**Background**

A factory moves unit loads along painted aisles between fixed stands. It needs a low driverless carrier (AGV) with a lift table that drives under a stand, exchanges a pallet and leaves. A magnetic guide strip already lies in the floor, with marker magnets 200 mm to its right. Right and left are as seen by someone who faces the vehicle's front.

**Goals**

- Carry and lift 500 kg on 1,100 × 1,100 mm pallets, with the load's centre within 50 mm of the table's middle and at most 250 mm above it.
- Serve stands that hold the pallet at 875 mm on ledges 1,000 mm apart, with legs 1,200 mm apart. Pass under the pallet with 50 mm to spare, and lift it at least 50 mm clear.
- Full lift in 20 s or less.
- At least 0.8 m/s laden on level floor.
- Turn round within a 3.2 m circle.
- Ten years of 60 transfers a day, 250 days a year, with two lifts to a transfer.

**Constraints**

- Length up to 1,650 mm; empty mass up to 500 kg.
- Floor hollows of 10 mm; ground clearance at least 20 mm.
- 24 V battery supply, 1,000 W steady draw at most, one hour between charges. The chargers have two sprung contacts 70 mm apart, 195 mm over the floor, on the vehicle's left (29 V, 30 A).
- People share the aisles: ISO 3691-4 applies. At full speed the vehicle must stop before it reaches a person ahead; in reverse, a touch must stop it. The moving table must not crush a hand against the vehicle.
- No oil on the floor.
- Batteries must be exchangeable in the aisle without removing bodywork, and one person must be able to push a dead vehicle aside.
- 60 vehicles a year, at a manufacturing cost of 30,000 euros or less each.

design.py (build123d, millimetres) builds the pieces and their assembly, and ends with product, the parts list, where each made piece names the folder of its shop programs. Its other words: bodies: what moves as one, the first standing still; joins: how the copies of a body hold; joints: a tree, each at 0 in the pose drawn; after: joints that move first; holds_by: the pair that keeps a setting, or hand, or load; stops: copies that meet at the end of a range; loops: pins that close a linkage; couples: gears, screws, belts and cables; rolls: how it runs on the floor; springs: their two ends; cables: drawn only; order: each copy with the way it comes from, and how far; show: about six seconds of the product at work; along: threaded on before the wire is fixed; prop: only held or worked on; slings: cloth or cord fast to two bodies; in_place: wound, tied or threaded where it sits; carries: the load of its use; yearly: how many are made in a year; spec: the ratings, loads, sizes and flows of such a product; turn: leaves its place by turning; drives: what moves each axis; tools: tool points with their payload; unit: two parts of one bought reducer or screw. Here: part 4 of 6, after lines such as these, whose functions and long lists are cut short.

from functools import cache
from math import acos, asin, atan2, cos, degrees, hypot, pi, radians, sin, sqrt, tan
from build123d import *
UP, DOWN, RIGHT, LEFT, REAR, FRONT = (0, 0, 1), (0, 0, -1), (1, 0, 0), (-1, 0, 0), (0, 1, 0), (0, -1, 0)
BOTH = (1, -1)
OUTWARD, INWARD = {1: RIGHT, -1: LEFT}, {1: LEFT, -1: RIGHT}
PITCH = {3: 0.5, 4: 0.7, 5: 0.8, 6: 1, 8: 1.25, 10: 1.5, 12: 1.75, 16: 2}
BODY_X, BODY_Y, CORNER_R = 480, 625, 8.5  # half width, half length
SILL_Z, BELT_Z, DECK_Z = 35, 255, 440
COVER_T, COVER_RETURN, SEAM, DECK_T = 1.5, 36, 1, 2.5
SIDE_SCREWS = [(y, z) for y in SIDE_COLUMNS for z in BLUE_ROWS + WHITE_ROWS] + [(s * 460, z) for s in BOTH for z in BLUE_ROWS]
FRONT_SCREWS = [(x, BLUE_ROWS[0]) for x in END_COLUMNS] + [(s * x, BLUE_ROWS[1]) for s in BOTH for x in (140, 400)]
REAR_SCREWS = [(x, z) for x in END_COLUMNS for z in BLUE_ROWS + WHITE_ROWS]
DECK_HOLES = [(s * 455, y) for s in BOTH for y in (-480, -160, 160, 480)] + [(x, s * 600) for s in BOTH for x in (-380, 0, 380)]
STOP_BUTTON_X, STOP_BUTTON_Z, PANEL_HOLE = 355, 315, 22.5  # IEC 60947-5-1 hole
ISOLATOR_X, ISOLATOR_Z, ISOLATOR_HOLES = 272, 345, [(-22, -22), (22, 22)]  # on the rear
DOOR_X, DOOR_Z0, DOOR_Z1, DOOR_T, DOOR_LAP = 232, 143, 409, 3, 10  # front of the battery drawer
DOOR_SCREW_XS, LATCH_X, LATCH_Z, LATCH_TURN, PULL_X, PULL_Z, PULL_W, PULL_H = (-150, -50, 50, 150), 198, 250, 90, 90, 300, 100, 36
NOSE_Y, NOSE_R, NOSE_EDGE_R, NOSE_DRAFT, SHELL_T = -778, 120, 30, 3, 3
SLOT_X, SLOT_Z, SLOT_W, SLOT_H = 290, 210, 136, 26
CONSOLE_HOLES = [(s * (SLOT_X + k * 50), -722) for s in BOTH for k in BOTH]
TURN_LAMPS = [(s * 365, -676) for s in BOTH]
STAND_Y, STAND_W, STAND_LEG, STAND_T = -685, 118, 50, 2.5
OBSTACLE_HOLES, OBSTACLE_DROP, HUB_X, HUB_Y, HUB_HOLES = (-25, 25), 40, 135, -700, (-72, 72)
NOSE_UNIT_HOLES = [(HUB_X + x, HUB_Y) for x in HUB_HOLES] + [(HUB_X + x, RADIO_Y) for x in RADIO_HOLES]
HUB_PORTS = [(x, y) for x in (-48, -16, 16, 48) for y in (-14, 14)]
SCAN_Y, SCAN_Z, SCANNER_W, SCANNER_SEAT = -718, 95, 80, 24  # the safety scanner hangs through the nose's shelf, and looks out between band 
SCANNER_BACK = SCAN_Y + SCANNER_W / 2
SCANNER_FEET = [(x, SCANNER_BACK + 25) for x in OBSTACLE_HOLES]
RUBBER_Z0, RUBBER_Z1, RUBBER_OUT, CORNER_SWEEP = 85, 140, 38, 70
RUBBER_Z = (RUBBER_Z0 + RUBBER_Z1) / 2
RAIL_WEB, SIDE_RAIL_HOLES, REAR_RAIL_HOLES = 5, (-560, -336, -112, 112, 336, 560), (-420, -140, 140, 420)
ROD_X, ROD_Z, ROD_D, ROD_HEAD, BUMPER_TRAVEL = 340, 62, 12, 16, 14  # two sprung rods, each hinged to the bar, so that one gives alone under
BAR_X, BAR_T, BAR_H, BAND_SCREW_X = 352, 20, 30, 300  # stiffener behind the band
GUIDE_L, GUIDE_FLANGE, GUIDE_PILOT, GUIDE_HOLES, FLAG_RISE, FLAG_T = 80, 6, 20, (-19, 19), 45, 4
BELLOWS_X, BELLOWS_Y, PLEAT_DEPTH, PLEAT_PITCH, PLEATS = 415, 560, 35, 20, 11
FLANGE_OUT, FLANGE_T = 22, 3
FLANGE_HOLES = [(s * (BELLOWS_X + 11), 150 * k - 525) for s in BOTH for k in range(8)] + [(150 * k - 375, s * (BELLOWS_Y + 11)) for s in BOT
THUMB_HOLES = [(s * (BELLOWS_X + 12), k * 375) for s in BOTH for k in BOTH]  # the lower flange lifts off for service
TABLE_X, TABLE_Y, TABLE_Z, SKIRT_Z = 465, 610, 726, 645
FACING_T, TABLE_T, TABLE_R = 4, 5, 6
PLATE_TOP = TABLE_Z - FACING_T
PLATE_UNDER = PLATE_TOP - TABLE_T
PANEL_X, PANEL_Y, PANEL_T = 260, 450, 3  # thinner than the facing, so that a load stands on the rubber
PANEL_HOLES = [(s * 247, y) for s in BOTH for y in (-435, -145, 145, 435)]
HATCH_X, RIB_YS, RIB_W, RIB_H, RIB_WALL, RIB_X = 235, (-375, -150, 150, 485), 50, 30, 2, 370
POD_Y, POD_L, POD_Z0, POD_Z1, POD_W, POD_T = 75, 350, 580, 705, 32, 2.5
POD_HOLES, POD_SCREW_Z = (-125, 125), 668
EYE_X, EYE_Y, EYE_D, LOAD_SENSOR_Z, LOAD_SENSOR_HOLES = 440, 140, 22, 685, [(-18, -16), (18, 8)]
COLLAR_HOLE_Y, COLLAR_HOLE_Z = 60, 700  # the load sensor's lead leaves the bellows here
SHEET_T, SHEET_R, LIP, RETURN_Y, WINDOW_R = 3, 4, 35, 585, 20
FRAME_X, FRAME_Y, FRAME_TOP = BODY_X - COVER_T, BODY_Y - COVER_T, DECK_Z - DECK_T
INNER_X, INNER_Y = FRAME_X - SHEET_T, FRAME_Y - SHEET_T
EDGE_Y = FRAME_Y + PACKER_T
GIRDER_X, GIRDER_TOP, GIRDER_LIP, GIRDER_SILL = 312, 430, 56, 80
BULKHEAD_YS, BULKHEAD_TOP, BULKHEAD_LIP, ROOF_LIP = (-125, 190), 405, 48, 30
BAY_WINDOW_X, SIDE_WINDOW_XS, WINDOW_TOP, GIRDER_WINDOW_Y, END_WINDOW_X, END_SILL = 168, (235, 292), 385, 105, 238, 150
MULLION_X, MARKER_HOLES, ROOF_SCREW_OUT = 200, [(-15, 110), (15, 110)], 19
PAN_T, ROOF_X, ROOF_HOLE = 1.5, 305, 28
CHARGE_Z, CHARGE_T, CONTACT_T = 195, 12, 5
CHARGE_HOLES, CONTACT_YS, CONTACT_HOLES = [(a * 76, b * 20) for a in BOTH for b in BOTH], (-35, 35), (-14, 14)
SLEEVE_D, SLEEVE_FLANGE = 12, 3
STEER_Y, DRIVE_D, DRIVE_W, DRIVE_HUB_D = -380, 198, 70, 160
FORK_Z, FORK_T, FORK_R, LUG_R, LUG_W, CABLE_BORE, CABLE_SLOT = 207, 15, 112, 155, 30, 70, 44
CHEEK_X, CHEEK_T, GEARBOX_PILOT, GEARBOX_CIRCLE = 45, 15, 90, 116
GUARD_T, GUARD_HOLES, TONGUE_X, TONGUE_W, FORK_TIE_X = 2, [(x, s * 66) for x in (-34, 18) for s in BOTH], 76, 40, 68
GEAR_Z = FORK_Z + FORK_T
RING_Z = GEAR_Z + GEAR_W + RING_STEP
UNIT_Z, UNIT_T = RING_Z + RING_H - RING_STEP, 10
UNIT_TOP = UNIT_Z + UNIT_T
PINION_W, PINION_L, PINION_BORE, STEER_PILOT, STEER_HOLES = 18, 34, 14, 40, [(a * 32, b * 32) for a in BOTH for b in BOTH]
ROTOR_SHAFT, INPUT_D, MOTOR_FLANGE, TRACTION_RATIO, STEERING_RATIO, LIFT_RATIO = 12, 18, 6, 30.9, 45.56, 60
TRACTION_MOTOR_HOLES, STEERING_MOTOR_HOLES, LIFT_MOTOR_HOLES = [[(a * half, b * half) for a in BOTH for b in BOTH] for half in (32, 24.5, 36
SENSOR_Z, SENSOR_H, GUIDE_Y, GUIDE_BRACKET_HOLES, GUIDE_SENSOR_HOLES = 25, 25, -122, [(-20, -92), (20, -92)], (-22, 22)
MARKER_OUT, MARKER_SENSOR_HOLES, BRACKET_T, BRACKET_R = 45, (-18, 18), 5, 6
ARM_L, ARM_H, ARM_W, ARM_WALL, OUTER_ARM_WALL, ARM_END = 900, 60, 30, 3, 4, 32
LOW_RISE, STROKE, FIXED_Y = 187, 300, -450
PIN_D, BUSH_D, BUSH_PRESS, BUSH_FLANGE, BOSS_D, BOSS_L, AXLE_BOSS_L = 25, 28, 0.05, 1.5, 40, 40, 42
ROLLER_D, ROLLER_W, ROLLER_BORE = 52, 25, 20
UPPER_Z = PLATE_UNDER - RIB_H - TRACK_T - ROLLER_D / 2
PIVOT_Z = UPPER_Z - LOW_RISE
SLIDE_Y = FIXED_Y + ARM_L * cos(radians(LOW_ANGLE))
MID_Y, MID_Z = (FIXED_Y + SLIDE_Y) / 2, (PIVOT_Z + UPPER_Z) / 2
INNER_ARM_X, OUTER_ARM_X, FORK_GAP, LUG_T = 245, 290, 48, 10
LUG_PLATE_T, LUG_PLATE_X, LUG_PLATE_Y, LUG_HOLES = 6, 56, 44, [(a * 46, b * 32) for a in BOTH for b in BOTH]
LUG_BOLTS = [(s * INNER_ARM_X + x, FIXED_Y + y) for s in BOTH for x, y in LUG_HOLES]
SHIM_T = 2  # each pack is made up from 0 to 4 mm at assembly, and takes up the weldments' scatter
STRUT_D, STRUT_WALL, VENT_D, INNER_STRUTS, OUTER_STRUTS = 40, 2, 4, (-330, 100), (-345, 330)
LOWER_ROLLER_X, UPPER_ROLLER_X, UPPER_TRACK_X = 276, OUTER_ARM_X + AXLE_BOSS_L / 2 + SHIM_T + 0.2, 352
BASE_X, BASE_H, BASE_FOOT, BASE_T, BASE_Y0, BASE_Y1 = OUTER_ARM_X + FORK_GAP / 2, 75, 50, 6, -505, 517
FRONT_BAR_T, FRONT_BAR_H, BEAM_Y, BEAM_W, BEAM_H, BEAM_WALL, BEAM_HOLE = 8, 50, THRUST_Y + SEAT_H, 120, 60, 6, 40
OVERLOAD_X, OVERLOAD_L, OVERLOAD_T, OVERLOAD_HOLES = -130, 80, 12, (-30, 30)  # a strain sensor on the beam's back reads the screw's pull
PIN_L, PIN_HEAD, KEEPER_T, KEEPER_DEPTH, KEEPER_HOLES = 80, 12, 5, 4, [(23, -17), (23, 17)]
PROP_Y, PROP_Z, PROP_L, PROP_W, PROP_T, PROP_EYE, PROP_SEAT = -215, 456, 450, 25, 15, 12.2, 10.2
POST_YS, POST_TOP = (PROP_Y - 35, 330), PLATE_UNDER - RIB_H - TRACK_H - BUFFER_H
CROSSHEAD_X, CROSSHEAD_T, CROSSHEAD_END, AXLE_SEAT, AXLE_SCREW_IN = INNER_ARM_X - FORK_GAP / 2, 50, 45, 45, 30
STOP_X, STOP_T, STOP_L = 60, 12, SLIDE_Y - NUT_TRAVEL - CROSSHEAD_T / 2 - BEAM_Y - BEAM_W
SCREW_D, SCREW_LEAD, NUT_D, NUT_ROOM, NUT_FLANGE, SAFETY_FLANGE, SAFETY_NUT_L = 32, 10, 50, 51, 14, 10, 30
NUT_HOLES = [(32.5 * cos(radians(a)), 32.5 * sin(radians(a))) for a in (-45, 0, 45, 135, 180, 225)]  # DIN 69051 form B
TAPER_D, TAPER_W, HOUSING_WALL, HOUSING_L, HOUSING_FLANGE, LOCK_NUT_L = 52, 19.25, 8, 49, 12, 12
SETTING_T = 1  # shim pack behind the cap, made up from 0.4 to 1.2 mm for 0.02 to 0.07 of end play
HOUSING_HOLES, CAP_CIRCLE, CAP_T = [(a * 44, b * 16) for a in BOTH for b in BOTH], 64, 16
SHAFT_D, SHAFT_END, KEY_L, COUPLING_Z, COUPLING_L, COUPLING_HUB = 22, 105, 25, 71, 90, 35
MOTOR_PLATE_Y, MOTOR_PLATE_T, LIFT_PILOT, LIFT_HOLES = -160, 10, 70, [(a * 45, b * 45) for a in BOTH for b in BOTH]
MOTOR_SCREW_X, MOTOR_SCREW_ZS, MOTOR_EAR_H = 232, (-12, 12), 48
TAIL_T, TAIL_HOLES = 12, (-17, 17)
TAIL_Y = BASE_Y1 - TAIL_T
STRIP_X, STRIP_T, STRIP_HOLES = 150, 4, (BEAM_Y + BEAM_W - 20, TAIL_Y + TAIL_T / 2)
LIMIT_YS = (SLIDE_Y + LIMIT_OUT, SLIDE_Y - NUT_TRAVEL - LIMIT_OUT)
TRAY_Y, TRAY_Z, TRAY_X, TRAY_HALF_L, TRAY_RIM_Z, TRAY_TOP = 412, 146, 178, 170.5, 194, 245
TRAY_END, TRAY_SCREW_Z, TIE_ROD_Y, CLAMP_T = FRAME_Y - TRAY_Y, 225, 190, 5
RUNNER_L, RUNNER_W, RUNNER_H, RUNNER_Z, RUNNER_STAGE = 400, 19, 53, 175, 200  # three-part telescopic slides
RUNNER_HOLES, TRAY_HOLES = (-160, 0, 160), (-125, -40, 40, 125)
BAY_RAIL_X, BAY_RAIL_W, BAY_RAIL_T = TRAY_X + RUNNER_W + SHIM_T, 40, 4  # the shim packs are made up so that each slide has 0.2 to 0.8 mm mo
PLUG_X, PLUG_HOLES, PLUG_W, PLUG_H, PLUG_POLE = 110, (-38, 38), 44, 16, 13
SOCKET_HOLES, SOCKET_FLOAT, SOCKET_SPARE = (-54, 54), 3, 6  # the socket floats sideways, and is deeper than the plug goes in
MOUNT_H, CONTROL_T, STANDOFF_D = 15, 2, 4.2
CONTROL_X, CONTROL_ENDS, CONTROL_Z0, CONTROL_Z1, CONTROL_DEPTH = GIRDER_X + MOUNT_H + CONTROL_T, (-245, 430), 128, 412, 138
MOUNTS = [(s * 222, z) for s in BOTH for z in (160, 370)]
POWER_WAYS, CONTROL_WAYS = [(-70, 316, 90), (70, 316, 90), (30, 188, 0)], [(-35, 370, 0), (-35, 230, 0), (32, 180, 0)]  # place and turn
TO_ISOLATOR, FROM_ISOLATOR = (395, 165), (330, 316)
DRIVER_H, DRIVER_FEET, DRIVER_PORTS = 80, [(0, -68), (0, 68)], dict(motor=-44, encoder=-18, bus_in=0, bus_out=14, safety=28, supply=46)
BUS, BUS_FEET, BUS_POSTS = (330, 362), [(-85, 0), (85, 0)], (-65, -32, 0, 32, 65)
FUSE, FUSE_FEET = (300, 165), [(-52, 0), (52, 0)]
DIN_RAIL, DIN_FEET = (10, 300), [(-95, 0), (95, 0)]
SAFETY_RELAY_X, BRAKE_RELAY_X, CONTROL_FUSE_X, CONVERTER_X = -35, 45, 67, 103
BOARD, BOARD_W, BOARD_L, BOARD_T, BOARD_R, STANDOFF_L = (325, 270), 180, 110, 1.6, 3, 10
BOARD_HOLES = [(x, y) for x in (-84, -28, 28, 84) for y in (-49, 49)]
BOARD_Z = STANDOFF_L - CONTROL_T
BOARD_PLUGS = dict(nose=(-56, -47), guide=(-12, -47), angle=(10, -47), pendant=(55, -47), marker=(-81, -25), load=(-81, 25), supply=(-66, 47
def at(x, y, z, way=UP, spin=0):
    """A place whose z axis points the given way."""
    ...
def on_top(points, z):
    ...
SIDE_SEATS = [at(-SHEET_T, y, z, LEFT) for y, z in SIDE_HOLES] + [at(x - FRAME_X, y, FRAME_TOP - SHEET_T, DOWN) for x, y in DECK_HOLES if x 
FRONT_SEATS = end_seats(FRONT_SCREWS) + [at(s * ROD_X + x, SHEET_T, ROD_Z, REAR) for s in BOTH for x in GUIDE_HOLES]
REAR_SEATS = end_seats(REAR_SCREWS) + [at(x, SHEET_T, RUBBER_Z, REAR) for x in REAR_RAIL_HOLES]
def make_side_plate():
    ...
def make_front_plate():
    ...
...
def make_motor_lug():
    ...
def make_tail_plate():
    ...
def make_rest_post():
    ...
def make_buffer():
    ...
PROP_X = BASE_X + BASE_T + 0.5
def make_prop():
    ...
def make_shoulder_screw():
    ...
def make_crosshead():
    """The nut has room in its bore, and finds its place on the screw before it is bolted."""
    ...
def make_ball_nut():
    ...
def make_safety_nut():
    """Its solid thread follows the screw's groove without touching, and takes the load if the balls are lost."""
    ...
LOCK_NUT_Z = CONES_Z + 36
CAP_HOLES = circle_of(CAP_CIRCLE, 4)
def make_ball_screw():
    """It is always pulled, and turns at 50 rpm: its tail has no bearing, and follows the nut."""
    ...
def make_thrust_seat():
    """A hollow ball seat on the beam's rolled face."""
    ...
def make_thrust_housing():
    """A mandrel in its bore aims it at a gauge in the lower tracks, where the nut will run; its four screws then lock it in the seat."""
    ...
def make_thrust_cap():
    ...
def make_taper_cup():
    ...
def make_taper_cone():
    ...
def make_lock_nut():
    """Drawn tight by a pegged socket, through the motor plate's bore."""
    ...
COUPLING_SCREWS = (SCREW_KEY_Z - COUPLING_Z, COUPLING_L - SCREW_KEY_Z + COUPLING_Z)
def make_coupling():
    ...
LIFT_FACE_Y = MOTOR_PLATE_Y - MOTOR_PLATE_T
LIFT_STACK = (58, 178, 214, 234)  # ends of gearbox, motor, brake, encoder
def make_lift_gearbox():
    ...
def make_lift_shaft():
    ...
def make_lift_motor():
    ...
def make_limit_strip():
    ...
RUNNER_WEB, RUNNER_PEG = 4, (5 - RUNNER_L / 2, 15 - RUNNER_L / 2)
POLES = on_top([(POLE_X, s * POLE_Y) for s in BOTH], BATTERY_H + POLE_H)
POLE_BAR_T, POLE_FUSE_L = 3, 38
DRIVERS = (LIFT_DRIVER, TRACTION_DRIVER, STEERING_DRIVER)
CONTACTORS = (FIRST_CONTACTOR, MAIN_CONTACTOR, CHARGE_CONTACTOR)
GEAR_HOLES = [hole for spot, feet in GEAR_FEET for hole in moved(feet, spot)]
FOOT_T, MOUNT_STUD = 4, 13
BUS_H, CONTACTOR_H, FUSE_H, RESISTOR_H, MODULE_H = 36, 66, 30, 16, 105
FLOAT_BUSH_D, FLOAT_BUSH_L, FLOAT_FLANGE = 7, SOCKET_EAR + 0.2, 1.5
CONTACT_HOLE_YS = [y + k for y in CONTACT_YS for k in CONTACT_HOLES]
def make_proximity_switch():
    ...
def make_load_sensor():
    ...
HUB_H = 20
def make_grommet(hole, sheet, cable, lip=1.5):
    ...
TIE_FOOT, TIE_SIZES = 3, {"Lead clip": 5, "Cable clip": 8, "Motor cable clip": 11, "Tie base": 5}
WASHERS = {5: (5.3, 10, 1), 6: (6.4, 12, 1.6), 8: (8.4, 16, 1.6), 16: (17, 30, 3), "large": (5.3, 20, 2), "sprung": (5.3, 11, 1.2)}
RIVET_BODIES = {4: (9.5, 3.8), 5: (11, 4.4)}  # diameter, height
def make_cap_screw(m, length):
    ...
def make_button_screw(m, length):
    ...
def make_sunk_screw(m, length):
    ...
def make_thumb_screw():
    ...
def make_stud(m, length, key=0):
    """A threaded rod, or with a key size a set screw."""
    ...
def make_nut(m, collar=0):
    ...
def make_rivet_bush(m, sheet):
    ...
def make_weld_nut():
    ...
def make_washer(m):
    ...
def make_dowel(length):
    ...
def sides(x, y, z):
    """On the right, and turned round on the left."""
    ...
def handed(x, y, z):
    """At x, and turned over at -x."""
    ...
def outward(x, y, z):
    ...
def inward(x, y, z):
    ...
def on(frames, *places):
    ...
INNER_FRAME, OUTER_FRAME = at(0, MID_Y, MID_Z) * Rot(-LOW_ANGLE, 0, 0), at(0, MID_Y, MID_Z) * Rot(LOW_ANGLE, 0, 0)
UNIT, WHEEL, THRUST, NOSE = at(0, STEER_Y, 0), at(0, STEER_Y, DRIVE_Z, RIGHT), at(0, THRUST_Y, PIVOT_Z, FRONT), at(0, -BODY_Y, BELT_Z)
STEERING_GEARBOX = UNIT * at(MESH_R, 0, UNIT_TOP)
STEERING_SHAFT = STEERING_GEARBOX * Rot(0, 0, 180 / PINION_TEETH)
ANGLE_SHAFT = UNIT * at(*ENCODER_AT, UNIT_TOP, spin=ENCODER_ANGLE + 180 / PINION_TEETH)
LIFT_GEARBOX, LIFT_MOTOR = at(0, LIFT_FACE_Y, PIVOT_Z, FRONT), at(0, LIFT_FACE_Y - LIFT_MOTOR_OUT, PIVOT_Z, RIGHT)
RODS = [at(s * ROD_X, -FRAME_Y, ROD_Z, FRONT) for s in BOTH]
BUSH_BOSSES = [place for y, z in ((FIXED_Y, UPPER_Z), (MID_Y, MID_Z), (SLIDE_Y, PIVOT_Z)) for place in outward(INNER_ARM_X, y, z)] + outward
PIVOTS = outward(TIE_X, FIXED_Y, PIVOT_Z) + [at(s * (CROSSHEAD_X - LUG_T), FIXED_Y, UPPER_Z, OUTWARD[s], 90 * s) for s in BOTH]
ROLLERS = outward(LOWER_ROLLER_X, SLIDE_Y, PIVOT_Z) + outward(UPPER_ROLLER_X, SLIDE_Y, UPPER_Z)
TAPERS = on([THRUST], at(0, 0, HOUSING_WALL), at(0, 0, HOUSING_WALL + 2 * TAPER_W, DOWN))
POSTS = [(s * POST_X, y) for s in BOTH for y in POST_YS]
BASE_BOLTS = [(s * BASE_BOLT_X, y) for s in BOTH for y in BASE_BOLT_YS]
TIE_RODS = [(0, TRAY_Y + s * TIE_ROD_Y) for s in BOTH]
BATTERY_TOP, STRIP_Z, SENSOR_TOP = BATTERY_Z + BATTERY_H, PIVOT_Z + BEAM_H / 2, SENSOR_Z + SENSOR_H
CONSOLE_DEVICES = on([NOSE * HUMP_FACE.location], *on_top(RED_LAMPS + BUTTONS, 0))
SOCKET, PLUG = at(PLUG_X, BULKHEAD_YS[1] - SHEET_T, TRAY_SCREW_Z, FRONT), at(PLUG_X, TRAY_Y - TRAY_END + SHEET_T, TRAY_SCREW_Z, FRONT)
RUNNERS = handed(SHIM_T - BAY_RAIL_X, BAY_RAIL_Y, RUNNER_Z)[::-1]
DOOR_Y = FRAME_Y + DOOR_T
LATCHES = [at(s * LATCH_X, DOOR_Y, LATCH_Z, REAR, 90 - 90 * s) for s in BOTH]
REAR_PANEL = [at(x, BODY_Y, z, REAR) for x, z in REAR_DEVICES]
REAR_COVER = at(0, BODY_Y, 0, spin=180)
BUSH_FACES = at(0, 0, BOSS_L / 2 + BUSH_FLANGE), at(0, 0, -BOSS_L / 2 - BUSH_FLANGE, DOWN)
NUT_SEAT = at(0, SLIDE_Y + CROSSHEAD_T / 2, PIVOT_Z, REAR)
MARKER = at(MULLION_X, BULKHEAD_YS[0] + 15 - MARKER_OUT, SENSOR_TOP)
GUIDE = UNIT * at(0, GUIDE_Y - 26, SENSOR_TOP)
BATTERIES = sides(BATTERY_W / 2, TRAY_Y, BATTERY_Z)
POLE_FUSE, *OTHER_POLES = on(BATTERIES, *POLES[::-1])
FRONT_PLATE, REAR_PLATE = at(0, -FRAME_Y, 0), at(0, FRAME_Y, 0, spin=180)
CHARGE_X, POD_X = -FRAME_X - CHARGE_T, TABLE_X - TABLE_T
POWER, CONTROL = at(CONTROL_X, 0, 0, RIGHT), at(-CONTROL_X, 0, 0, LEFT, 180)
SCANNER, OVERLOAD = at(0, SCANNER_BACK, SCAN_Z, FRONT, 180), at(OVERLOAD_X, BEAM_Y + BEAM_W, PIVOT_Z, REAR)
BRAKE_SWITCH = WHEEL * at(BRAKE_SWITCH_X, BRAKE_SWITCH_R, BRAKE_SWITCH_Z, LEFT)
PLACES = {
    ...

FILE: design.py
    "Stop bar": [at(s * STOP_X, BEAM_Y + BEAM_W, PIVOT_Z) for s in BOTH],
    "Rest post": on_top(POSTS, GIRDER_TOP + BASE_T),
    "Buffer": on_top(POSTS, POST_TOP),
    "Base weld nut": on_top(BASE_BOLTS, GIRDER_TOP + BASE_T),
    "Base bolt": [at(x, y, GIRDER_TOP - SHEET_T, DOWN) for x, y in BASE_BOLTS],
    "Arm": [INNER_FRAME * Pos(s * INNER_ARM_X, 0, 0) for s in BOTH],
    "Outer arm": [OUTER_FRAME * Pos(s * OUTER_ARM_X, 0, 0) for s in BOTH],
    "Inner strut": on([INNER_FRAME], *[at(0, y, 0, RIGHT) for y in INNER_STRUTS]),
    "Outer strut": on([OUTER_FRAME], *[at(0, y, 0, RIGHT) for y in OUTER_STRUTS]),
    "Bush boss": BUSH_BOSSES,
    "Pin boss": outward(OUTER_ARM_X, MID_Y, MID_Z) + outward(OUTER_ARM_X, SLIDE_Y, UPPER_Z),
    "Bush": on(BUSH_BOSSES, at(0, 0, BOSS_L / 2), at(0, 0, -BOSS_L / 2, DOWN)),
    "Pivot shim": on(BUSH_BOSSES[:4], *BUSH_FACES) + on(BUSH_BOSSES[4:6], BUSH_FACES[1]) + on(BUSH_BOSSES[6:], *BUSH_FACES) + outward(OUTER_ARM_X + AXLE_BOSS_L / 2, SLIDE_Y, UPPER_Z),
    "Pivot pin": on(PIVOTS, at(0, 0, -PIN_HEAD)),
    "Keeper": on(PIVOTS, at(0, 0, 0, DOWN)),
    "Keeper screw": on(PIVOTS, *[at(x, y, -KEEPER_T, DOWN) for x, y in KEEPER_HOLES]),
    "Centre pin": inward(OUTER_ARM_X + AXLE_BOSS_L / 2, MID_Y, MID_Z),
    "Centre circlip": inward(CROSSHEAD_X, MID_Y, MID_Z),
    "Lower axle": outward(CROSSHEAD_X, SLIDE_Y, PIVOT_Z),
    "Axle screw": [at(s * (CROSSHEAD_X - AXLE_SCREW_IN), SLIDE_Y, PIVOT_Z + CROSSHEAD_END / 2) for s in BOTH],
    "Upper axle": outward(OUTER_ARM_X - AXLE_BOSS_L / 2, SLIDE_Y, UPPER_Z),
    "Roller core": ROLLERS,
    "Roller": ROLLERS,
    "Circlip": on(ROLLERS, at(0, 0, ROLLER_W)),
    "Ball nut screw": on([NUT_SEAT], *on_top(NUT_HOLES, NUT_FLANGE + SAFETY_FLANGE)),
    "Housing washer": on([THRUST], *on_top(HOUSING_HOLES, HOUSING_FLANGE)),
    "Housing screw": on([THRUST], *on_top(HOUSING_HOLES, HOUSING_FLANGE + WASHERS[6][2])),
    "Overload screw": on([OVERLOAD], *[at(x, 0, OVERLOAD_T) for x in OVERLOAD_HOLES]),
    "Cap screw": on([THRUST], *on_top(CAP_HOLES, HOUSING_L + CAP_T)),
    "Taper cup": TAPERS,
    "Taper cone": TAPERS,
    "Coupling key": on([THRUST], *[at(SHAFT_D / 2 - 3.5, 0, COUPLING_Z + z) for z in COUPLING_SCREWS]),
    "Coupling set screw": on([THRUST], *[at(SHAFT_D / 2 + 18.5, 0, COUPLING_Z + z, RIGHT) for z in COUPLING_SCREWS]),
    "Lift motor screw": on([LIFT_MOTOR], *on_top(LIFT_MOTOR_HOLES, LIFT_STACK[0] + MOTOR_FLANGE)),
    "Lift gearbox screw": [at(x, MOTOR_PLATE_Y, PIVOT_Z + z, REAR) for x, z in LIFT_HOLES],

    "Motor lug": [at(s * MOTOR_SCREW_X, MOTOR_PLATE_Y, PIVOT_Z, FRONT, 90 - 90 * s) for s in BOTH],
    "Motor plate washer": [at(x, LIFT_FACE_Y, PIVOT_Z + z, FRONT) for x, z in MOTOR_SCREWS],
    "Motor plate screw": [at(x, LIFT_FACE_Y - WASHERS[8][2], PIVOT_Z + z, FRONT) for x, z in MOTOR_SCREWS],
    "Tail screw": [place for z in TAIL_HOLES for place in outward(BASE_X + BASE_T, TAIL_Y + TAIL_T / 2, PIVOT_Z + z)],
    "Strip screw": [at(STRIP_X, y, STRIP_Z + STRIP_T) for y in STRIP_HOLES],
    "Lift switch": [at(STRIP_X, y, PIVOT_Z + CROSSHEAD_END / 2 + 2) for y in LIMIT_YS],
    "Lift switch nut": [at(STRIP_X, y, STRIP_Z + STRIP_T) for y in LIMIT_YS],

    "Table rib": [at(0, y, PLATE_UNDER - RIB_H / 2) for y in RIB_YS],
    "Upper track": handed(-UPPER_TRACK_X, UPPER_TRACK_Y, UPPER_Z - TRACK_PLAY)[::-1],
    "Table lug": [at(s * INNER_ARM_X + k * (FORK_GAP + LUG_T) / 2 + LUG_T / 2, FIXED_Y, UPPER_Z, LEFT, -90) for s in BOTH for k in BOTH],
    "Lug plate": [at(s * INNER_ARM_X, FIXED_Y, PLATE_UNDER) for s in BOTH],
    "Lug washer": [at(x, y, PLATE_UNDER - LUG_PLATE_T, DOWN) for x, y in LUG_BOLTS],
    "Lug screw": [at(x, y, PLATE_UNDER - LUG_PLATE_T - WASHERS[6][2], DOWN) for x, y in LUG_BOLTS],
    "Panel screw": on_top(PANEL_HOLES, PLATE_TOP + PANEL_T),
    "Lower bellows screw": on_top(THUMB_HOLES, BELLOWS_Z),
    "Upper bellows screw": [at(x, y, PLATE_UNDER - FLANGE_T, DOWN) for x, y in FLANGE_HOLES],
    "Pod screw": [at(TABLE_X, POD_Y + y, POD_SCREW_Z, RIGHT) for y in POD_HOLES],
    "Load sensor screw": [at(POD_X, EYE_Y + y, LOAD_SENSOR_Z + z, RIGHT) for y, z in LOAD_SENSOR_HOLES],

    "Deck screw": on_top(DECK_HOLES, DECK_Z),
    "Blue side cover": sides(BODY_X, 0, 0),
    "White rear cover": [REAR_COVER, at(0, 0, RUBBER_Z1 + BELT_Z, DOWN, 180) * REAR_COVER],
    "Front cover screw": [at(x, -BODY_Y, z, FRONT) for x, z in FRONT_SCREWS],
    "Cover screw": [at(x, BODY_Y, z, REAR) for x, z in REAR_SCREWS] + [place for y, z in SIDE_SCREWS for place in outward(BODY_X, y, z)],
    "Hatch screw": [at(BODY_X, y, CHARGE_Z + z, RIGHT) for y, z in CHARGE_HOLES],
    "Sensor stand": [at(s * SLOT_X, STAND_Y, RUBBER_Z1, spin=180) for s in BOTH],
    "Stand screw": [at(x, y, RUBBER_Z1 - SHEET_T, DOWN) for x, y in CONSOLE_HOLES],
    "Obstacle sensor": [at(s * SLOT_X, STAND_Y - STAND_T, SLOT_Z, FRONT) for s in BOTH],
    "Obstacle sensor screw": [at(s * SLOT_X + x, STAND_Y, SLOT_Z - OBSTACLE_DROP, REAR) for s in BOTH for x in OBSTACLE_HOLES],
    "Scanner screw": [at(x, SCANNER_BACK + STAND_T, SCAN_Z + SCANNER_SEAT, REAR) for x in OBSTACLE_HOLES],
    "Scanner bracket screw": on_top(SCANNER_FEET, RUBBER_Z1),
    "Sensor hub screw": on_top(NOSE_UNIT_HOLES, RUBBER_Z1 + FOOT_T),
    "Console washer": on_top(CONSOLE_HOLES, BELT_Z + SHELL_T),
    "Console screw": on_top(CONSOLE_HOLES, BELT_Z + SHELL_T + WASHERS[5][2]),
    "Turn lamp": on_top(TURN_LAMPS, BELT_Z + SHELL_T),
    "Turn lamp nut": [at(x, y, BELT_Z - SHELL_T, DOWN) for x, y in TURN_LAMPS],
    "Red lamp": CONSOLE_DEVICES[:2],
    "Push button": CONSOLE_DEVICES[2:],
    "Console nut": on(CONSOLE_DEVICES, at(0, 0, -SHELL_T, DOWN)),
    "Stop button": [at(s * STOP_BUTTON_X, -BODY_Y, STOP_BUTTON_Z, FRONT) for s in BOTH] + REAR_PANEL[:2],
    "Stop button nut": [at(s * STOP_BUTTON_X, -FRAME_Y, STOP_BUTTON_Z, REAR) for s in BOTH],
    "Rear panel nut": on(REAR_PANEL, at(0, 0, -COVER_T, DOWN)),

    "Rail screw": [place for y in SIDE_RAIL_HOLES for place in outward(FRAME_X + RAIL_WEB, y, RUBBER_Z)],
    "Rear rail screw": [at(x, EDGE_Y + RAIL_WEB, RUBBER_Z, REAR) for x in REAR_RAIL_HOLES],
    "Side edge switch": sides(FRAME_X + RAIL_WEB, 0, RUBBER_Z),
    "Side rubber": handed(FRAME_X, 0, RUBBER_Z),
    "Corner bumper": handed(BODY_X - NOSE_R, NOSE_Y + NOSE_R, RUBBER_Z),
    "Corner switch": handed(BODY_X - NOSE_R, NOSE_Y + NOSE_R, RUBBER_Z),
    "Grommet": inward(INNER_X, 0, RUBBER_Z) + [at(0, INNER_Y, RUBBER_Z, FRONT)],
    "Bumper guide": RODS,
    "Bumper guide screw": on(RODS, *[at(x, 0, GUIDE_FLANGE) for x in GUIDE_HOLES]),
    "Bumper rod": on(RODS, at(0, 0, -SHEET_T)),
    "Bumper spring": on(RODS, at(0, 0, GUIDE_L)),
    "Bumper flag": on(RODS, at(0, 0, -SHEET_T - FLAG_T)),
    "Flag screw": on(RODS, at(0, 0, -SHEET_T - FLAG_T, DOWN)),
    "Bumper pin": [at(s * ROD_X, BAR_Y, ROD_Z + BAR_H / 2, DOWN) for s in BOTH],
    "Band screw": [at(s * BAND_SCREW_X, BAND_Y, ROD_Z, FRONT) for s in BOTH],
    "Bumper switch": on(RODS, at(0, FLAG_RISE, 0.5 - SHEET_T)),
    "Bumper switch nut": on(RODS, at(0, FLAG_RISE, 0)),

    "Battery": BATTERIES,
    "Pole screw": [POLE_FUSE * Pos(0, 0, POLE_BAR_T), *OTHER_POLES],
    "Pole boot": [pole * Rot(0, 0, turn) for pole, turn in zip(on(BATTERIES, *POLES), (-90, 0, 180, -90))],
    "Outer runner": RUNNERS,
    "Middle runner": RUNNERS,
    "Inner runner": RUNNERS,
    "Runner screw": on(RUNNERS, *[at(RUNNER_WEB, y, 0, RIGHT) for y in RUNNER_HOLES]),
    "Runner shim": on(RUNNERS, *[at(-SHIM_T, y, 0, RIGHT) for y in RUNNER_HOLES]),
    "Tray screw": on(RUNNERS, *[at(RUNNER_W + SHEET_T, y, 0, RIGHT) for y in TRAY_HOLES]),
    "Door screw": [at(x, DOOR_Y, TRAY_SCREW_Z, REAR) for x in DOOR_SCREW_XS],
    "Door pull": [at(s * PULL_X, DOOR_Y, PULL_Z, REAR, 180) for s in BOTH],
    "Latch housing": LATCHES,
    "Latch cam": LATCHES,
    "Latch nut": on(LATCHES, at(0, 0, -DOOR_T, DOWN)),
    "Plug screw": on([PLUG], *[at(x, 0, SHEET_T) for x in PLUG_HOLES]),
    "Tie rod": on_top(TIE_RODS, TRAY_RIM_Z + 190),
    "Tie rod nut": on(on_top(TIE_RODS, TRAY_RIM_Z), at(0, 0, SHEET_T), at(0, 0, 0, DOWN)),
    "Clamp nut": on_top(TIE_RODS, BATTERY_TOP + CLAMP_T),
    "Float bush": on([SOCKET], *[at(x, 0, 0) for x in SOCKET_HOLES]),
    "Socket screw": on([SOCKET], *[at(x, 0, FLOAT_BUSH_L + FLOAT_FLANGE) for x in SOCKET_HOLES]),
    "Isolator screw": [at(ISOLATOR_X + x, FRAME_Y, ISOLATOR_Z + z, REAR) for x, z in ISOLATOR_HOLES],
    "Rubber mount": on([POWER, CONTROL], *on_top(MOUNTS, -CONTROL_T - MOUNT_H)),
    "Mount screw": on([POWER, CONTROL], *on_top(MOUNTS, 0)),
    "Way grommet": [plate * at(x, y, 0, spin=turn) for plate, ways in ((POWER, POWER_WAYS), (CONTROL, CONTROL_WAYS)) for x, y, turn in ways],
    "Feed grommet": on([POWER], *on_top([TO_ISOLATOR, FROM_ISOLATOR], 0)),
    "Motor driver": on([POWER], *on_top(DRIVERS[:2], 0)),
    "Contactor": on([POWER], *on_top(CONTACTORS, 0)),
    "Switchgear screw": on([POWER], *on_top(GEAR_HOLES, FOOT_T)),
    "DIN rail screw": on([CONTROL], *on_top(moved(DIN_FEET, DIN_RAIL), 1)),
    "Standoff": on([CONTROL], *on_top(moved(BOARD_HOLES, BOARD), -CONTROL_T)),
    "Board screw": on([CONTROL], *on_top(moved(BOARD_HOLES, BOARD), BOARD_Z + BOARD_T)),
    "Charging block screw": [at(CHARGE_X, y, CHARGE_Z + z, LEFT) for y, z in CHARGE_HOLES],
    "Charging plate": [at(CHARGE_X, y, CHARGE_Z, LEFT) for y in CONTACT_YS],
    "Contact screw": [at(CHARGE_X - CONTACT_T, y, CHARGE_Z, LEFT) for y in CONTACT_HOLE_YS],
    "Contact sleeve": [at(-FRAME_X, y, CHARGE_Z, RIGHT) for y in CONTACT_HOLE_YS],
    "Contact washer": [at(SLEEVE_FLANGE - FRAME_X, y, CHARGE_Z, RIGHT) for y in CONTACT_HOLE_YS],
    "Contact nut": [at(SLEEVE_FLANGE + WASHERS["sprung"][2] - FRAME_X, y, CHARGE_Z, RIGHT) for y in CONTACT_HOLE_YS],
}


def behind(screw, grip):
    """The seats of a screw's nuts, so far under its heads."""
    return on(PLACES[screw], at(0, 0, -grip, DOWN))


PLACES |= {
    "Side nut": on(PLACES["Side plate"], *SIDE_SEATS),
    "Front nut": on([FRONT_PLATE], *FRONT_SEATS),
    "Rear nut": on([REAR_PLATE], *REAR_SEATS),
    "Bulkhead nut": behind("Marker bracket screw", BRACKET_T + SHEET_T) + behind("Roof screw", PAN_T + SHEET_T) + behind("Float bush", SHEET_T),
    "Tray nut": behind("Door screw", DOOR_T + SHEET_T),
    "Deck nut": behind("Lower bellows screw", FLANGE_T + DECK_T),
    "Stand nut": [at(x, y, RUBBER_Z1 + z, way) for x, y in CONSOLE_HOLES for z, way in ((STAND_T, UP), (STAND_H - STAND_T, DOWN))],
    "Pod nut": behind("Pod screw", TABLE_T + POD_T),
    "Plate nut": behind("DIN rail screw", 1 + CONTROL_T),
    "Switchgear nut": behind("Switchgear screw", FOOT_T + CONTROL_T),
    "Sensor hub nut": behind("Sensor hub screw", FOOT_T + SHEET_T),
    "Scanner bracket nut": behind("Scanner bracket screw", SHEET_T + STAND_T),
    "Mount nut": behind("Rubber mount", SHEET_T),
    "Floor nut": behind("Floor screw", PAN_T + SHEET_T),
    "Runner washer": behind("Runner shim", BAY_RAIL_T),
    "Runner nut": behind("Runner shim", BAY_RAIL_T + WASHERS["large"][2]),
}


def tie(piece, host, point, away, along, frame=Location()):
    return piece, host, frame * Location(Plane(point, along, away))


# Each tie by the cable that it holds: clips on the windows' edges, bases on flat faces
FORE_Y, AFT_Y, NOSE_WALL_Y, WEB_MIDDLE = BULKHEAD_YS[0] + SHEET_T / 2, BULKHEAD_YS[1] - SHEET_T / 2, SHEET_T / 2 - FRAME_Y, GIRDER_X - SHEET_T / 2
TIES = {
    "traction": tie("Motor cable clip", "Bulkhead-1", (-12, FORE_Y, WINDOW_TOP), DOWN, FRONT),
    "steering": tie("Cable clip", "Bulkhead-1", (130, FORE_Y, WINDOW_TOP), DOWN, FRONT),
    **{name: tie("Lead clip", "Bulkhead-1", (x, FORE_Y, WINDOW_TOP), DOWN, along)
       for name, x, along in (("brake switch", 22, REAR), ("encoder", 6, FRONT), ("safe angle", -80, REAR), ("steer_right", -95, REAR), ("steer_left", -110, REAR), ("angle", -125, REAR), ("guide", -140, FRONT))},
    "marker": tie("Lead clip", "Bulkhead-1", (BAY_WINDOW_X, FORE_Y, 275), LEFT, REAR),
    "trunk in nose": tie("Cable clip", "Front plate-1", (-END_WINDOW_X, NOSE_WALL_Y, 185), RIGHT, REAR),
    "trunk": tie("Cable clip", "Bulkhead-1", (-SIDE_WINDOW_XS[0], FORE_Y, 192), LEFT, REAR),
    **{f"{name} in nose": tie("Lead clip", "Front plate-1", (-END_WINDOW_X, NOSE_WALL_Y, z), RIGHT, REAR) for name, z in (("reset", 215), ("scanner", 235))},
    **{name: tie("Lead clip", "Bulkhead-1", (-SIDE_WINDOW_XS[0], FORE_Y, z), LEFT, REAR) for name, z in (("reset", 222), ("scanner", 252))},
    **{("rear stop", s): tie("Lead clip", "Bulkhead-2", (s * SIDE_WINDOW_XS[1], AFT_Y, z), INWARD[s], FRONT) for s, z in zip(BOTH, (350, 300))},
    **{name: tie("Lead clip", "Bulkhead-2", (-SIDE_WINDOW_XS[1], AFT_Y, z), RIGHT, FRONT) for name, z in (("key", 355), ("enable", 335), ("pendant", 200))},
    **{("release", y): tie("Tie base", "Girder-2", (-GIRDER_X, y, 265), LEFT, FRONT) for y in (170, -170)},
    **{(name, s): tie("Lead clip", "Bulkhead-1", (s * SIDE_WINDOW_XS[1], FORE_Y, z), INWARD[s], REAR) for name, z in (("stop", 350), ("bumper", 240)) for s in BOTH},
    **{("bumper in nose", s): tie("Lead clip", "Front plate-1", (s * 185, NOSE_WALL_Y, END_SILL), UP, REAR) for s in BOTH},
    **{("edge", s): tie("Lead clip", f"Girder-{k}", (s * WEB_MIDDLE, 0, GIRDER_SILL), UP, INWARD[s]) for k, s in enumerate(BOTH, 1)},
    "rear edge": tie("Lead clip", "Bulkhead-2", (-SIDE_WINDOW_XS[0], AFT_Y, 200), LEFT, FRONT),
    **{name: tie("Tie base", "Thrust beam-1", (x, BEAM_Y + BEAM_W, PIVOT_Z), REAR, DOWN) for name, x in (("lift_low", 100), ("lift_high", 122))},
    "load on table": tie("Tie base", "Table-1", (280, COLLAR_HOLE_Y, PLATE_UNDER), DOWN, LEFT),
    **{("load on rib", k): tie("Tie base", f"Table rib-{k}", (-170, RIB_YS[k - 1], PLATE_UNDER - RIB_H), DOWN, FRONT) for k in (1, 2)},
    **{("load on arm", k): tie("Tie base", "Arm-2", (-INNER_ARM_X, 250 * k - 20, ARM_H / 2), UP, REAR, INNER_FRAME) for k in (-1, 0, 1)},
    "load": tie("Tie base", "Thrust beam-1", (-200, BEAM_Y + 90, PIVOT_Z - BEAM_H / 2), DOWN, FRONT),
}
PLACES |= {piece: [place for kind, host, place in TIES.values() if kind == piece] for piece in TIE_SIZES}


def copies(piece, shape):
    return [place * shape for place in PLACES[piece]]


def each(*pieces):
    return [f"{piece}-{k + 1}" for piece in pieces for k in range(len(PLACES.get(piece, [0])))]


def some(piece, *numbers):
    return [f"{piece}-{k}" for k in numbers]


def put(names, way=UP, travel=60):
    return {"put": names, "from": way, "travel": travel}


def fit(piece, travel=40, only=None, sign=1):
    """Steps that bring a piece's copies in along their own z axes."""
    ways = {}
    for k, place in enumerate(PLACES[piece], 1):
        if only is None or k in only:
            ways.setdefault(tuple(round(sign * v, 4) + 0 for v in place.z_axis.direction), []).append(f"{piece}-{k}")
    return [put(names, way, travel) for way, names in ways.items()]


def via(names, *moves):
    """A way in of several straight moves, given from the place outward."""
    return {"put": names, "path": moves}


def from_the_sides(piece, lift):
    """Steps for a ring of screws that come in from the sides, then along z."""
    sides_of = {}
    for k, place in enumerate(PLACES[piece], 1):
        x, y, z = place.position
        sides_of.setdefault((0, round(y / 5), 0) if abs(y) > BELLOWS_Y else (round(x / 4), 0, 0), []).append(f"{piece}-{k}")
    return [via(names, (0, 0, lift), way) for way, names in sides_of.items()]


def ties_on(*hosts):
    """Copy, host and place of each tie on these pieces."""
    rows = [(f"{piece}-{k}", host, place) for piece in TIE_SIZES for k, (kind, host, place) in enumerate([row for row in TIES.values() if row[0] == piece], 1)]
    return [row for row in rows if row[1].rsplit("-", 1)[0] in hosts]


def tie_names(*hosts):
    return [name for name, host, place in ties_on(*hosts)]


def tie_steps(*hosts):
    return [put([name], [round(v, 4) + 0 for v in place.z_axis.direction], 15) for name, host, place in ties_on(*hosts)]


def tied(name, before=25, after=25):
    """A cable's corners before and after its tie."""
    piece, host, place = TIES[name]
    return [spot(place, x, 0, TIE_FOOT + TIE_SIZES[piece] / 2) for x in (-before, after)]


def joined(how, first, second):
    return [[a, b, how] for a in first for b in second]


def paired(how, first, second):
    """Each copy of the longer list with its share of the shorter."""
    return [[a, second[k * len(second) // len(first)], how] for k, a in enumerate(first)]


def lead(d, finish, *way, bend=3.2):
    """A cable through corners, bent at so many diameters; a body's name among them holds for the corners that follow."""
    body, corners = "frame", []
    for item in way:
        if isinstance(item, str):
            body = item
        else:
            corners.append((body, Vector(item)))
    runs = [(b[1] - a[1]).normalized() for a, b in zip(corners, corners[1:])]
    through = [(*corners[0], runs[0])]
    for (body, corner), before, after in zip(corners[1:], runs, runs[1:]):
        back = bend * d * tan(radians(before.get_angle(after)) / 2)
        through += [(body, corner - before * back, before), (body, corner + after * back, after)] if back > 0.1 else [(body, corner, before)]
    through.append((*corners[-1], runs[-1]))
    return {"d": d, "finish": finish, "through": [[body, [round(v, 1) for v in point], [round(v, 3) for v in run]] for body, point, run in through]}


def rise(terminal, z):
    """From a terminal straight up to a height."""
    return terminal, (*terminal[:2], z)


def drop(z, terminal):
    return rise(terminal, z)[::-1]


def spot(place, x=0, y=0, z=0):
    return tuple((place * Pos(x, y, z)).position)


# Terminals, each as its place on its plate and its height over it

def board(plug):
    return (*moved([BOARD_PLUGS[plug]], BOARD)[0], BOARD_Z + BOARD_T)


def driver(which, port, x=0, y=0):
    return which[0] + x, which[1] + DRIVER_PORTS[port] + y, DRIVER_H + 10


def bus(post, pole, y=0):
    return BUS[0] + BUS_POSTS[post], BUS[1] + 17 * pole + y, BUS_H + 8


def contactor(which, x, y=8):
    return which[0] + x, which[1] + y, CONTACTOR_H + 12


def fuse(end, y=0):
    return FUSE[0] + 28 * end, FUSE[1] + y, FUSE_H + 10


def module(x, end):
    return x, DIN_RAIL[1] + 35 * end, MODULE_H


SAFETY_UPPER = ("steer_left", "steer_right", "safe angle", "brake switch", "right stop", "steering", "traction", "lift", "overload", "lift_low", "lift_high", "right rear stop", "enable", "key")
SAFETY_LOWER = ("brakes", "supply", "board", "left stop", "left bumper", "reset", "scanner", "right bumper", "first contactor", "main contactor", "right edge", "left edge", "rear edge", "left rear stop")


def safety(name):
    """A terminal of the safety relay, in its upper or lower row, counted from the front."""
    row, end = (SAFETY_UPPER, 1) if name in SAFETY_UPPER else (SAFETY_LOWER, -1)
    return module(SAFETY_RELAY_X + 120 * (0.5 - row.index(name) / (len(row) - 1)), end)


def wired(plate, start, level, *way):
    """A cable's corners from a terminal out to a level over its plate, along it, and back to the last of the way."""
    return [spot(plate, *start), *[spot(plate, *point[:2], level) for point in (start, *way)], spot(plate, *way[-1])]


def leaving(plate, terminal, level, *way, x=270):
    """From a terminal to a place in one of the plate's ways, and on through the girder's window to x, which is counted towards the plate's side."""
    return wired(plate, terminal, level, *way[:-1], (*way[-1], x - CONTROL_X))


def entering(*words, **more):
    return leaving(*words, **more)[::-1]


def to_relay(name, x):
    """From x in the middle bay, through the way beside its row, to a terminal of the safety relay."""
    across, up, height = safety(name)
    return entering(CONTROL, safety(name), height + 17, (across, up + (33 if name in SAFETY_UPPER else -33)), x=-x)


def on_guard(x, y, d):
    """The middle of a cable that lies on the fork's guard."""
    return x, STEER_Y + y, FORK_Z + d / 2 + 0.2


def hub_port(k):
    return (*moved([HUB_PORTS[k]], (HUB_X, HUB_Y))[0], RUBBER_Z1 + HUB_H + 8)


def threads(m, places, depth, male=False, pitch=None):
    """Threads that run from each place against its z axis."""
    return [{"male": male, "d": m, "pitch": pitch or PITCH[m], "from": spot(place), "to": spot(place, z=-depth)} for place in places]


def made(piece, material, finish, **more):
    return {piece: {"folder": piece.lower().replace(" ", "_"), "material": material, "finish": finish, **more}}


def bought(name, finish, grams, material="steel", **more):
    return {"bought": name, "finish": finish, "grams": grams, "material": material, **more}


def rivet_bush(m, sheet):
    height = RIVET_BODIES[m][1]
    return bought(f"rivet bush M{m} for {sheet:g} mm sheet", "zinc steel", m - 2, threads=threads(m, [at(0, 0, height)], height + sheet))


def edge_clip(d):
    return bought(f"edge clip for 3 mm sheet, with a cable tie drawn to {d} mm", "black plastic", 2, "PA6")


if __name__ == "__main__":
    assembly = Compound(children=[
        *copies("Girder", make_girder()),  # Girder
        *copies("Side plate", make_side_plate()),  # Side plate
        *copies("Bulkhead", make_bulkhead()),  # Bulkhead
        *copies("Bridge angle", make_bridge_angle()),  # Bridge angle
        *copies("Battery rail", make_battery_rail()),  # Battery rail
        *copies("Wheel pad", make_wheel_pad()),  # Wheel pad
        *copies("Castor pad", make_castor_pad()),  # Castor pad
        FRONT_PLATE * make_front_plate(),  # Front plate-1
        REAR_PLATE * make_rear_plate(),  # Rear plate-1
        at(0, -BODY_Y, RUBBER_Z1) * make_nose_shelf(),  # Nose shelf-1
        at(0, -BODY_Y, RUBBER_Z1) * make_apron(),  # Apron-1
        *copies("Side nut", make_rivet_bush(5, SHEET_T)),  # Side nut
        *copies("Front nut", make_rivet_bush(5, SHEET_T)),  # Front nut
        *copies("Rear nut", make_rivet_bush(5, SHEET_T)),  # Rear nut
        *copies("Bulkhead nut", make_rivet_bush(5, SHEET_T)),  # Bulkhead nut
        *copies("Castor housing", make_castor_housing()),  # Castor housing
        *copies("Castor stem", make_castor_stem()),  # Castor stem
        *copies("Castor spring", make_castor_spring()),  # Castor spring
        *copies("Castor fork", make_castor_fork()),  # Castor fork
        *copies("Castor wheel", make_castor_wheel()),  # Castor wheel
        *copies("Castor screw", make_cap_screw(8, 16)),  # Castor screw
        at(0, 0, SILL_Z) * make_bay_floor(),  # Bay floor-1
        *copies("Floor screw", make_button_screw(6, 12)),  # Floor screw
        *copies("Floor nut", make_nut(6, 1.8)),  # Floor nut
        at(0, 0, BULKHEAD_TOP) * make_bay_roof(),  # Bay roof-1
        *copies("Roof screw", make_button_screw(5, 10)),  # Roof screw
        *copies("Roof grommet", make_grommet(ROOF_HOLE, PAN_T, 22)),  # Roof grommet
        UNIT * Pos(0, 0, UNIT_Z) * make_unit_plate(),  # Unit plate-1
        *copies("Unit bolt", make_cap_screw(10, 16)),  # Unit bolt
        *copies("Unit dowel", make_dowel(16)),  # Unit dowel
        UNIT * Pos(0, 0, RING_Z) * make_slewing_outer(),  # Slewing outer-1
        UNIT * Pos(0, 0, RING_Z) * make_slewing_inner(),  # Slewing inner-1
        *copies("Outer ring screw", make_cap_screw(8, 25)),  # Outer ring screw
        *copies("Inner ring screw", make_cap_screw(8, 45)),  # Inner ring screw
        UNIT * Pos(0, 0, GEAR_Z) * make_steering_gear(),  # Steering gear-1
        *copies("Gear dowel", make_dowel(16)),  # Gear dowel
        UNIT * Pos(0, 0, FORK_Z) * make_fork_plate(),  # Fork plate-1
        WHEEL * Pos(0, 0, CHEEK_X) * make_fork_cheek(),  # Fork cheek-1
        UNIT * Pos(0, 0, FORK_Z) * make_cable_guard(),  # Cable guard-1
        *copies("Guard screw", make_button_screw(5, 10)),  # Guard screw
        UNIT * Pos(FORK_TIE_X, 0, FORK_Z) * make_fork_tie(),  # Fork tie-1
        STEERING_GEARBOX * make_steering_gearbox(),  # Steering gearbox-1
        STEERING_GEARBOX * make_input(25, STEER_STACK[0]),  # Steering input-1
        STEERING_SHAFT * make_steering_shaft(),  # Steering shaft-1
        STEERING_GEARBOX * make_steering_motor(),  # Steering motor-1
        STEERING_GEARBOX * make_rotor(32, *STEER_STACK),  # Steering rotor-1
        *copies("Steering gearbox screw", make_cap_screw(6, 16)),  # Steering gearbox screw
        *copies("Motor screw", make_cap_screw(4, 12)),  # Motor screw
        STEERING_SHAFT * Pos(PINION_BORE / 2 - 3, 0, SHAFT_TIP + PINION_L / 2) * make_key(5),  # Steering key-1
        STEERING_SHAFT * Pos(0, 0, SHAFT_TIP) * make_steering_pinion(),  # Steering pinion-1
        STEERING_SHAFT * at(0, 0, SHAFT_TIP, DOWN) * make_washer("large"),  # Pinion washer-1
        *copies("Pinion screw", make_cap_screw(5, 12)),  # Pinion screw
        UNIT * Pos(*ENCODER_AT, UNIT_TOP) * make_angle_encoder(),  # Angle encoder-1
        ANGLE_SHAFT * make_angle_shaft(),  # Angle shaft-1
        ANGLE_SHAFT * Pos(0, 0, SHAFT_TIP) * make_encoder_pinion(),  # Encoder pinion-1
        *copies("Pinion set screw", make_stud(5, 10, 2.5)),  # Pinion set screw
        *copies("Encoder screw", make_cap_screw(4, 12)),  # Encoder screw
        *copies("Steering stop", make_steering_stop()),  # Steering stop
        *copies("Steering stop screw", make_cap_screw(8, 25)),  # Steering stop screw
        *copies("Steering switch", make_proximity_switch()),  # Steering switch
        *copies("Steering switch nut", make_nut(12)),  # Steering switch nut
        WHEEL * make_traction_gearbox(),  # Traction gearbox-1
        WHEEL * make_input(41, TRACTION_STACK[0]),  # Traction input-1
        WHEEL * make_traction_flange(),  # Traction flange-1
        WHEEL * make_traction_motor(),  # Traction motor-1
        WHEEL * make_rotor(52, *TRACTION_STACK[:2], TRACTION_STACK[3]),  # Traction rotor-1
        WHEEL * make_traction_brake(),  # Traction brake-1
        WHEEL * make_brake_lever(),  # Brake lever-1
        BRAKE_SWITCH * make_proximity_switch(),  # Brake switch-1

        WHEEL * BRAKE_LUG * make_nut(12),  # Brake switch nut-1
        WHEEL * make_motor_encoder(*TRACTION_STACK[2:]),  # Traction encoder-1
        *copies("Traction screw", make_cap_screw(8, 25)),  # Traction screw
        WHEEL * make_drive_hub(),  # Drive hub-1
        WHEEL * make_drive_tyre(),  # Drive tyre-1
        *copies("Hub screw", make_cap_screw(8, 20)),  # Hub screw
        UNIT * Pos(0, GUIDE_Y, FORK_Z) * make_guide_bracket(),  # Guide bracket-1
        *copies("Guide bracket screw", make_cap_screw(5, 12)),  # Guide bracket screw
        GUIDE * make_floor_sensor(165, GUIDE_SENSOR_HOLES),  # Guide sensor-1
        *copies("Guide sensor screw", make_cap_screw(4, 12)),  # Guide sensor screw
        at(MULLION_X, BULKHEAD_YS[0], SENSOR_TOP) * make_marker_bracket(),  # Marker bracket-1
        *copies("Marker bracket screw", make_cap_screw(5, 12)),  # Marker bracket screw
        MARKER * make_floor_sensor(100, MARKER_SENSOR_HOLES),  # Marker sensor-1
        *copies("Marker sensor screw", make_cap_screw(4, 12)),  # Marker sensor screw
        *copies("Yoke top", make_yoke_top()),  # Yoke top
        *copies("Yoke cheek", make_yoke_cheek()),  # Yoke cheek
        *copies("Yoke bolt", make_cap_screw(10, 20)),  # Yoke bolt
        *copies("Yoke dowel", make_dowel(16)),  # Yoke dowel
        *copies("Rear hub", make_rear_hub()),  # Rear hub
        *copies("Rear tyre", make_rear_tyre()),  # Rear tyre
        *copies("Wheel bearing inner", make_bearing_ring(False)),  # Wheel bearing inner
        *copies("Wheel bearing outer", make_bearing_ring(True)),  # Wheel bearing outer
        *copies("Distance tube", make_distance_tube()),  # Distance tube
        *copies("Wheel spacer", make_wheel_spacer()),  # Wheel spacer
        *copies("Rear axle", make_rear_axle()),  # Rear axle
        *copies("Axle washer", make_washer(16)),  # Axle washer
        *copies("Axle nut", make_nut(16, 4.8)),  # Axle nut
        at(BASE_X, 0, GIRDER_TOP) * make_right_angle(),  # Right angle-1
        at(-BASE_X, 0, GIRDER_TOP, spin=180) * make_left_angle(),  # Left angle-1
        at(0, BEAM_Y + BEAM_W / 2, PIVOT_Z) * make_thrust_beam(),  # Thrust beam-1
        OVERLOAD * make_overload_sensor(),  # Overload sensor-1
        *copies("Overload screw", make_cap_screw(6, 20)),  # Overload screw
        at(0, BASE_Y0, PIVOT_Z) * make_front_bar(),  # Front bar-1
        *copies("Tie bar", make_tie_bar()),  # Tie bar
        at(0, MOTOR_PLATE_Y, PIVOT_Z, FRONT) * make_motor_plate(),  # Motor plate-1
        *copies("Motor lug", make_motor_lug()),  # Motor lug
        *copies("Motor plate washer", make_washer(8)),  # Motor plate washer
        *copies("Motor plate screw", make_cap_screw(8, 25)),  # Motor plate screw
        *copies("Lower track", make_lower_track()),  # Lower track
        *copies("Rest post", make_rest_post()),  # Rest post
        *copies("Base weld nut", make_weld_nut()),  # Base weld nut
        *copies("Base bolt", make_cap_screw(10, 20)),  # Base bolt
        *copies("Buffer", make_buffer()),  # Buffer
        *copies("Stop bar", make_stop_bar()),  # Stop bar
        at(PROP_X, PROP_Y, PROP_Z, RIGHT) * make_prop(),  # Prop-1
        at(BASE_X + BASE_T, PROP_Y, PROP_Z, RIGHT) * make_shoulder_screw(),  # Shoulder screw-1
        at(BASE_X, PROP_Y, PROP_Z, LEFT) * make_nut(10, 3),  # Prop nut-1
        *copies("Arm", make_arm()),  # Arm
        *copies("Outer arm", make_outer_arm()),  # Outer arm
        *copies("Inner strut", make_inner_strut()),  # Inner strut
        *copies("Outer strut", make_outer_strut()),  # Outer strut
        *copies("Bush boss", make_bush_boss()),  # Bush boss
        *copies("Pin boss", make_pin_boss()),  # Pin boss
        *copies("Bush", make_bush()),  # Bush
        *copies("Pivot shim", make_shim(PIN_D + 0.1, 35, SHIM_T)),  # Pivot shim
        *copies("Pivot pin", make_pivot_pin()),  # Pivot pin
        *copies("Keeper", make_keeper()),  # Keeper
        *copies("Keeper screw", make_cap_screw(6, 12)),  # Keeper screw
        *copies("Centre pin", make_centre_pin()),  # Centre pin
        *copies("Centre circlip", make_circlip(25)),  # Centre circlip
        *copies("Lower axle", make_lower_axle()),  # Lower axle
        *copies("Axle screw", make_cap_screw(6, 30)),  # Axle screw
        *copies("Upper axle", make_upper_axle()),  # Upper axle
        *copies("Roller core", make_roller_core()),  # Roller core
        *copies("Roller", make_roller()),  # Roller
        *copies("Circlip", make_circlip(20)),  # Circlip
        at(0, SLIDE_Y, PIVOT_Z, REAR) * make_crosshead(),  # Crosshead-1
        NUT_SEAT * make_ball_nut(),  # Ball nut-1
        NUT_SEAT * Pos(0, 0, NUT_FLANGE) * make_safety_nut(),  # Safety nut-1
        *copies("Ball nut screw", make_cap_screw(8, 40)),  # Ball nut screw
        THRUST * make_ball_screw(),  # Ball screw-1
        THRUST * make_thrust_seat(),  # Thrust seat-1
        THRUST * make_thrust_housing(),  # Thrust housing-1
        *copies("Housing washer", make_washer(6)),  # Housing washer
        *copies("Housing screw", make_cap_screw(6, 30)),  # Housing screw
        *copies("Taper cup", make_taper_cup()),  # Taper cup
        *copies("Taper cone", make_taper_cone()),  # Taper cone
        THRUST * Pos(0, 0, LOCK_NUT_Z) * make_lock_nut(),  # Lock nut-1
        THRUST * Pos(0, 0, HOUSING_WALL + 2 * TAPER_W) * make_shim(42, TAPER_D - 0.1, SETTING_T),  # Setting shim-1
        THRUST * Pos(0, 0, HOUSING_L) * make_thrust_cap(),  # Thrust cap-1
        *copies("Cap screw", make_cap_screw(5, 25)),  # Cap screw
        THRUST * Pos(0, 0, COUPLING_Z) * make_coupling(),  # Coupling-1
        *copies("Coupling key", make_key(6)),  # Coupling key
        *copies("Coupling set screw", make_stud(8, 16, 4)),  # Coupling set screw
        LIFT_GEARBOX * make_lift_gearbox(),  # Lift gearbox-1
        LIFT_MOTOR * make_input(15.2, LIFT_STACK[0]),  # Lift input-1
        LIFT_GEARBOX * make_lift_shaft(),  # Lift shaft-1
        LIFT_MOTOR * make_lift_motor(),  # Lift motor-1
        LIFT_MOTOR * make_rotor(52, *LIFT_STACK[:2], LIFT_STACK[3]),  # Lift rotor-1
        LIFT_MOTOR * make_lift_brake(),  # Lift brake-1
        LIFT_MOTOR * make_motor_encoder(*LIFT_STACK[2:]),  # Lift encoder-1
        *copies("Lift motor screw", make_cap_screw(5, 16)),  # Lift motor screw
        *copies("Lift gearbox screw", make_cap_screw(8, 25)),  # Lift gearbox screw
        at(0, BASE_Y1, PIVOT_Z, FRONT) * make_tail_plate(),  # Tail plate-1
        *copies("Tail screw", make_cap_screw(6, 16)),  # Tail screw
        at(STRIP_X, 0, STRIP_Z) * make_limit_strip(),  # Limit strip-1
        *copies("Strip screw", make_cap_screw(5, 10)),  # Strip screw
        *copies("Lift switch", make_proximity_switch()),  # Lift switch
        *copies("Lift switch nut", make_nut(12)),  # Lift switch nut
        at(0, 0, PLATE_TOP) * make_table(),  # Table-1
        *copies("Table rib", make_table_rib()),  # Table rib
        *copies("Upper track", make_upper_track()),  # Upper track
        *copies("Table lug", make_table_lug()),  # Table lug
        *copies("Lug plate", make_lug_plate()),  # Lug plate
        *copies("Lug washer", make_washer(6)),  # Lug washer
        *copies("Lug screw", make_cap_screw(6, 12)),  # Lug screw
        at(0, 0, PLATE_TOP) * make_facing(),  # Facing-1
        at(0, 0, PLATE_TOP) * make_panel(),  # Panel-1
        *copies("Panel screw", make_sunk_screw(3, 6)),  # Panel screw
        at(0, 0, BELLOWS_Z) * make_bellows(),  # Bellows-1
        at(0, 0, PLATE_UNDER - FLANGE_T) * make_bellows_flange(),  # Bellows flange-1
        at(0, 0, DECK_Z) * make_lower_flange(),  # Lower flange-1
        *copies("Lower bellows screw", make_thumb_screw()),  # Lower bellows screw
        *copies("Upper bellows screw", make_button_screw(5, 8)),  # Upper bellows screw
        at(POD_X, POD_Y, POD_Z0) * make_pod(),  # Pod-1
        *copies("Pod screw", make_button_screw(5, 12)),  # Pod screw
        *copies("Pod nut", make_rivet_bush(5, POD_T)),  # Pod nut
        at(POD_X - POD_T, EYE_Y, LOAD_SENSOR_Z, LEFT, 180) * make_load_sensor(),  # Load sensor-1
        *copies("Load sensor screw", make_sunk_screw(3, 8)),  # Load sensor screw
        at(0, 0, FRAME_TOP) * make_deck(),  # Deck-1
        *copies("Deck screw", make_button_screw(5, 8)),  # Deck screw
        *copies("Deck nut", make_rivet_bush(5, DECK_T)),  # Deck nut
        at(0, -BODY_Y, 0) * make_blue_front_cover(),  # Blue front cover-1
        REAR_COVER * make_blue_rear_cover(),  # Blue rear cover-1
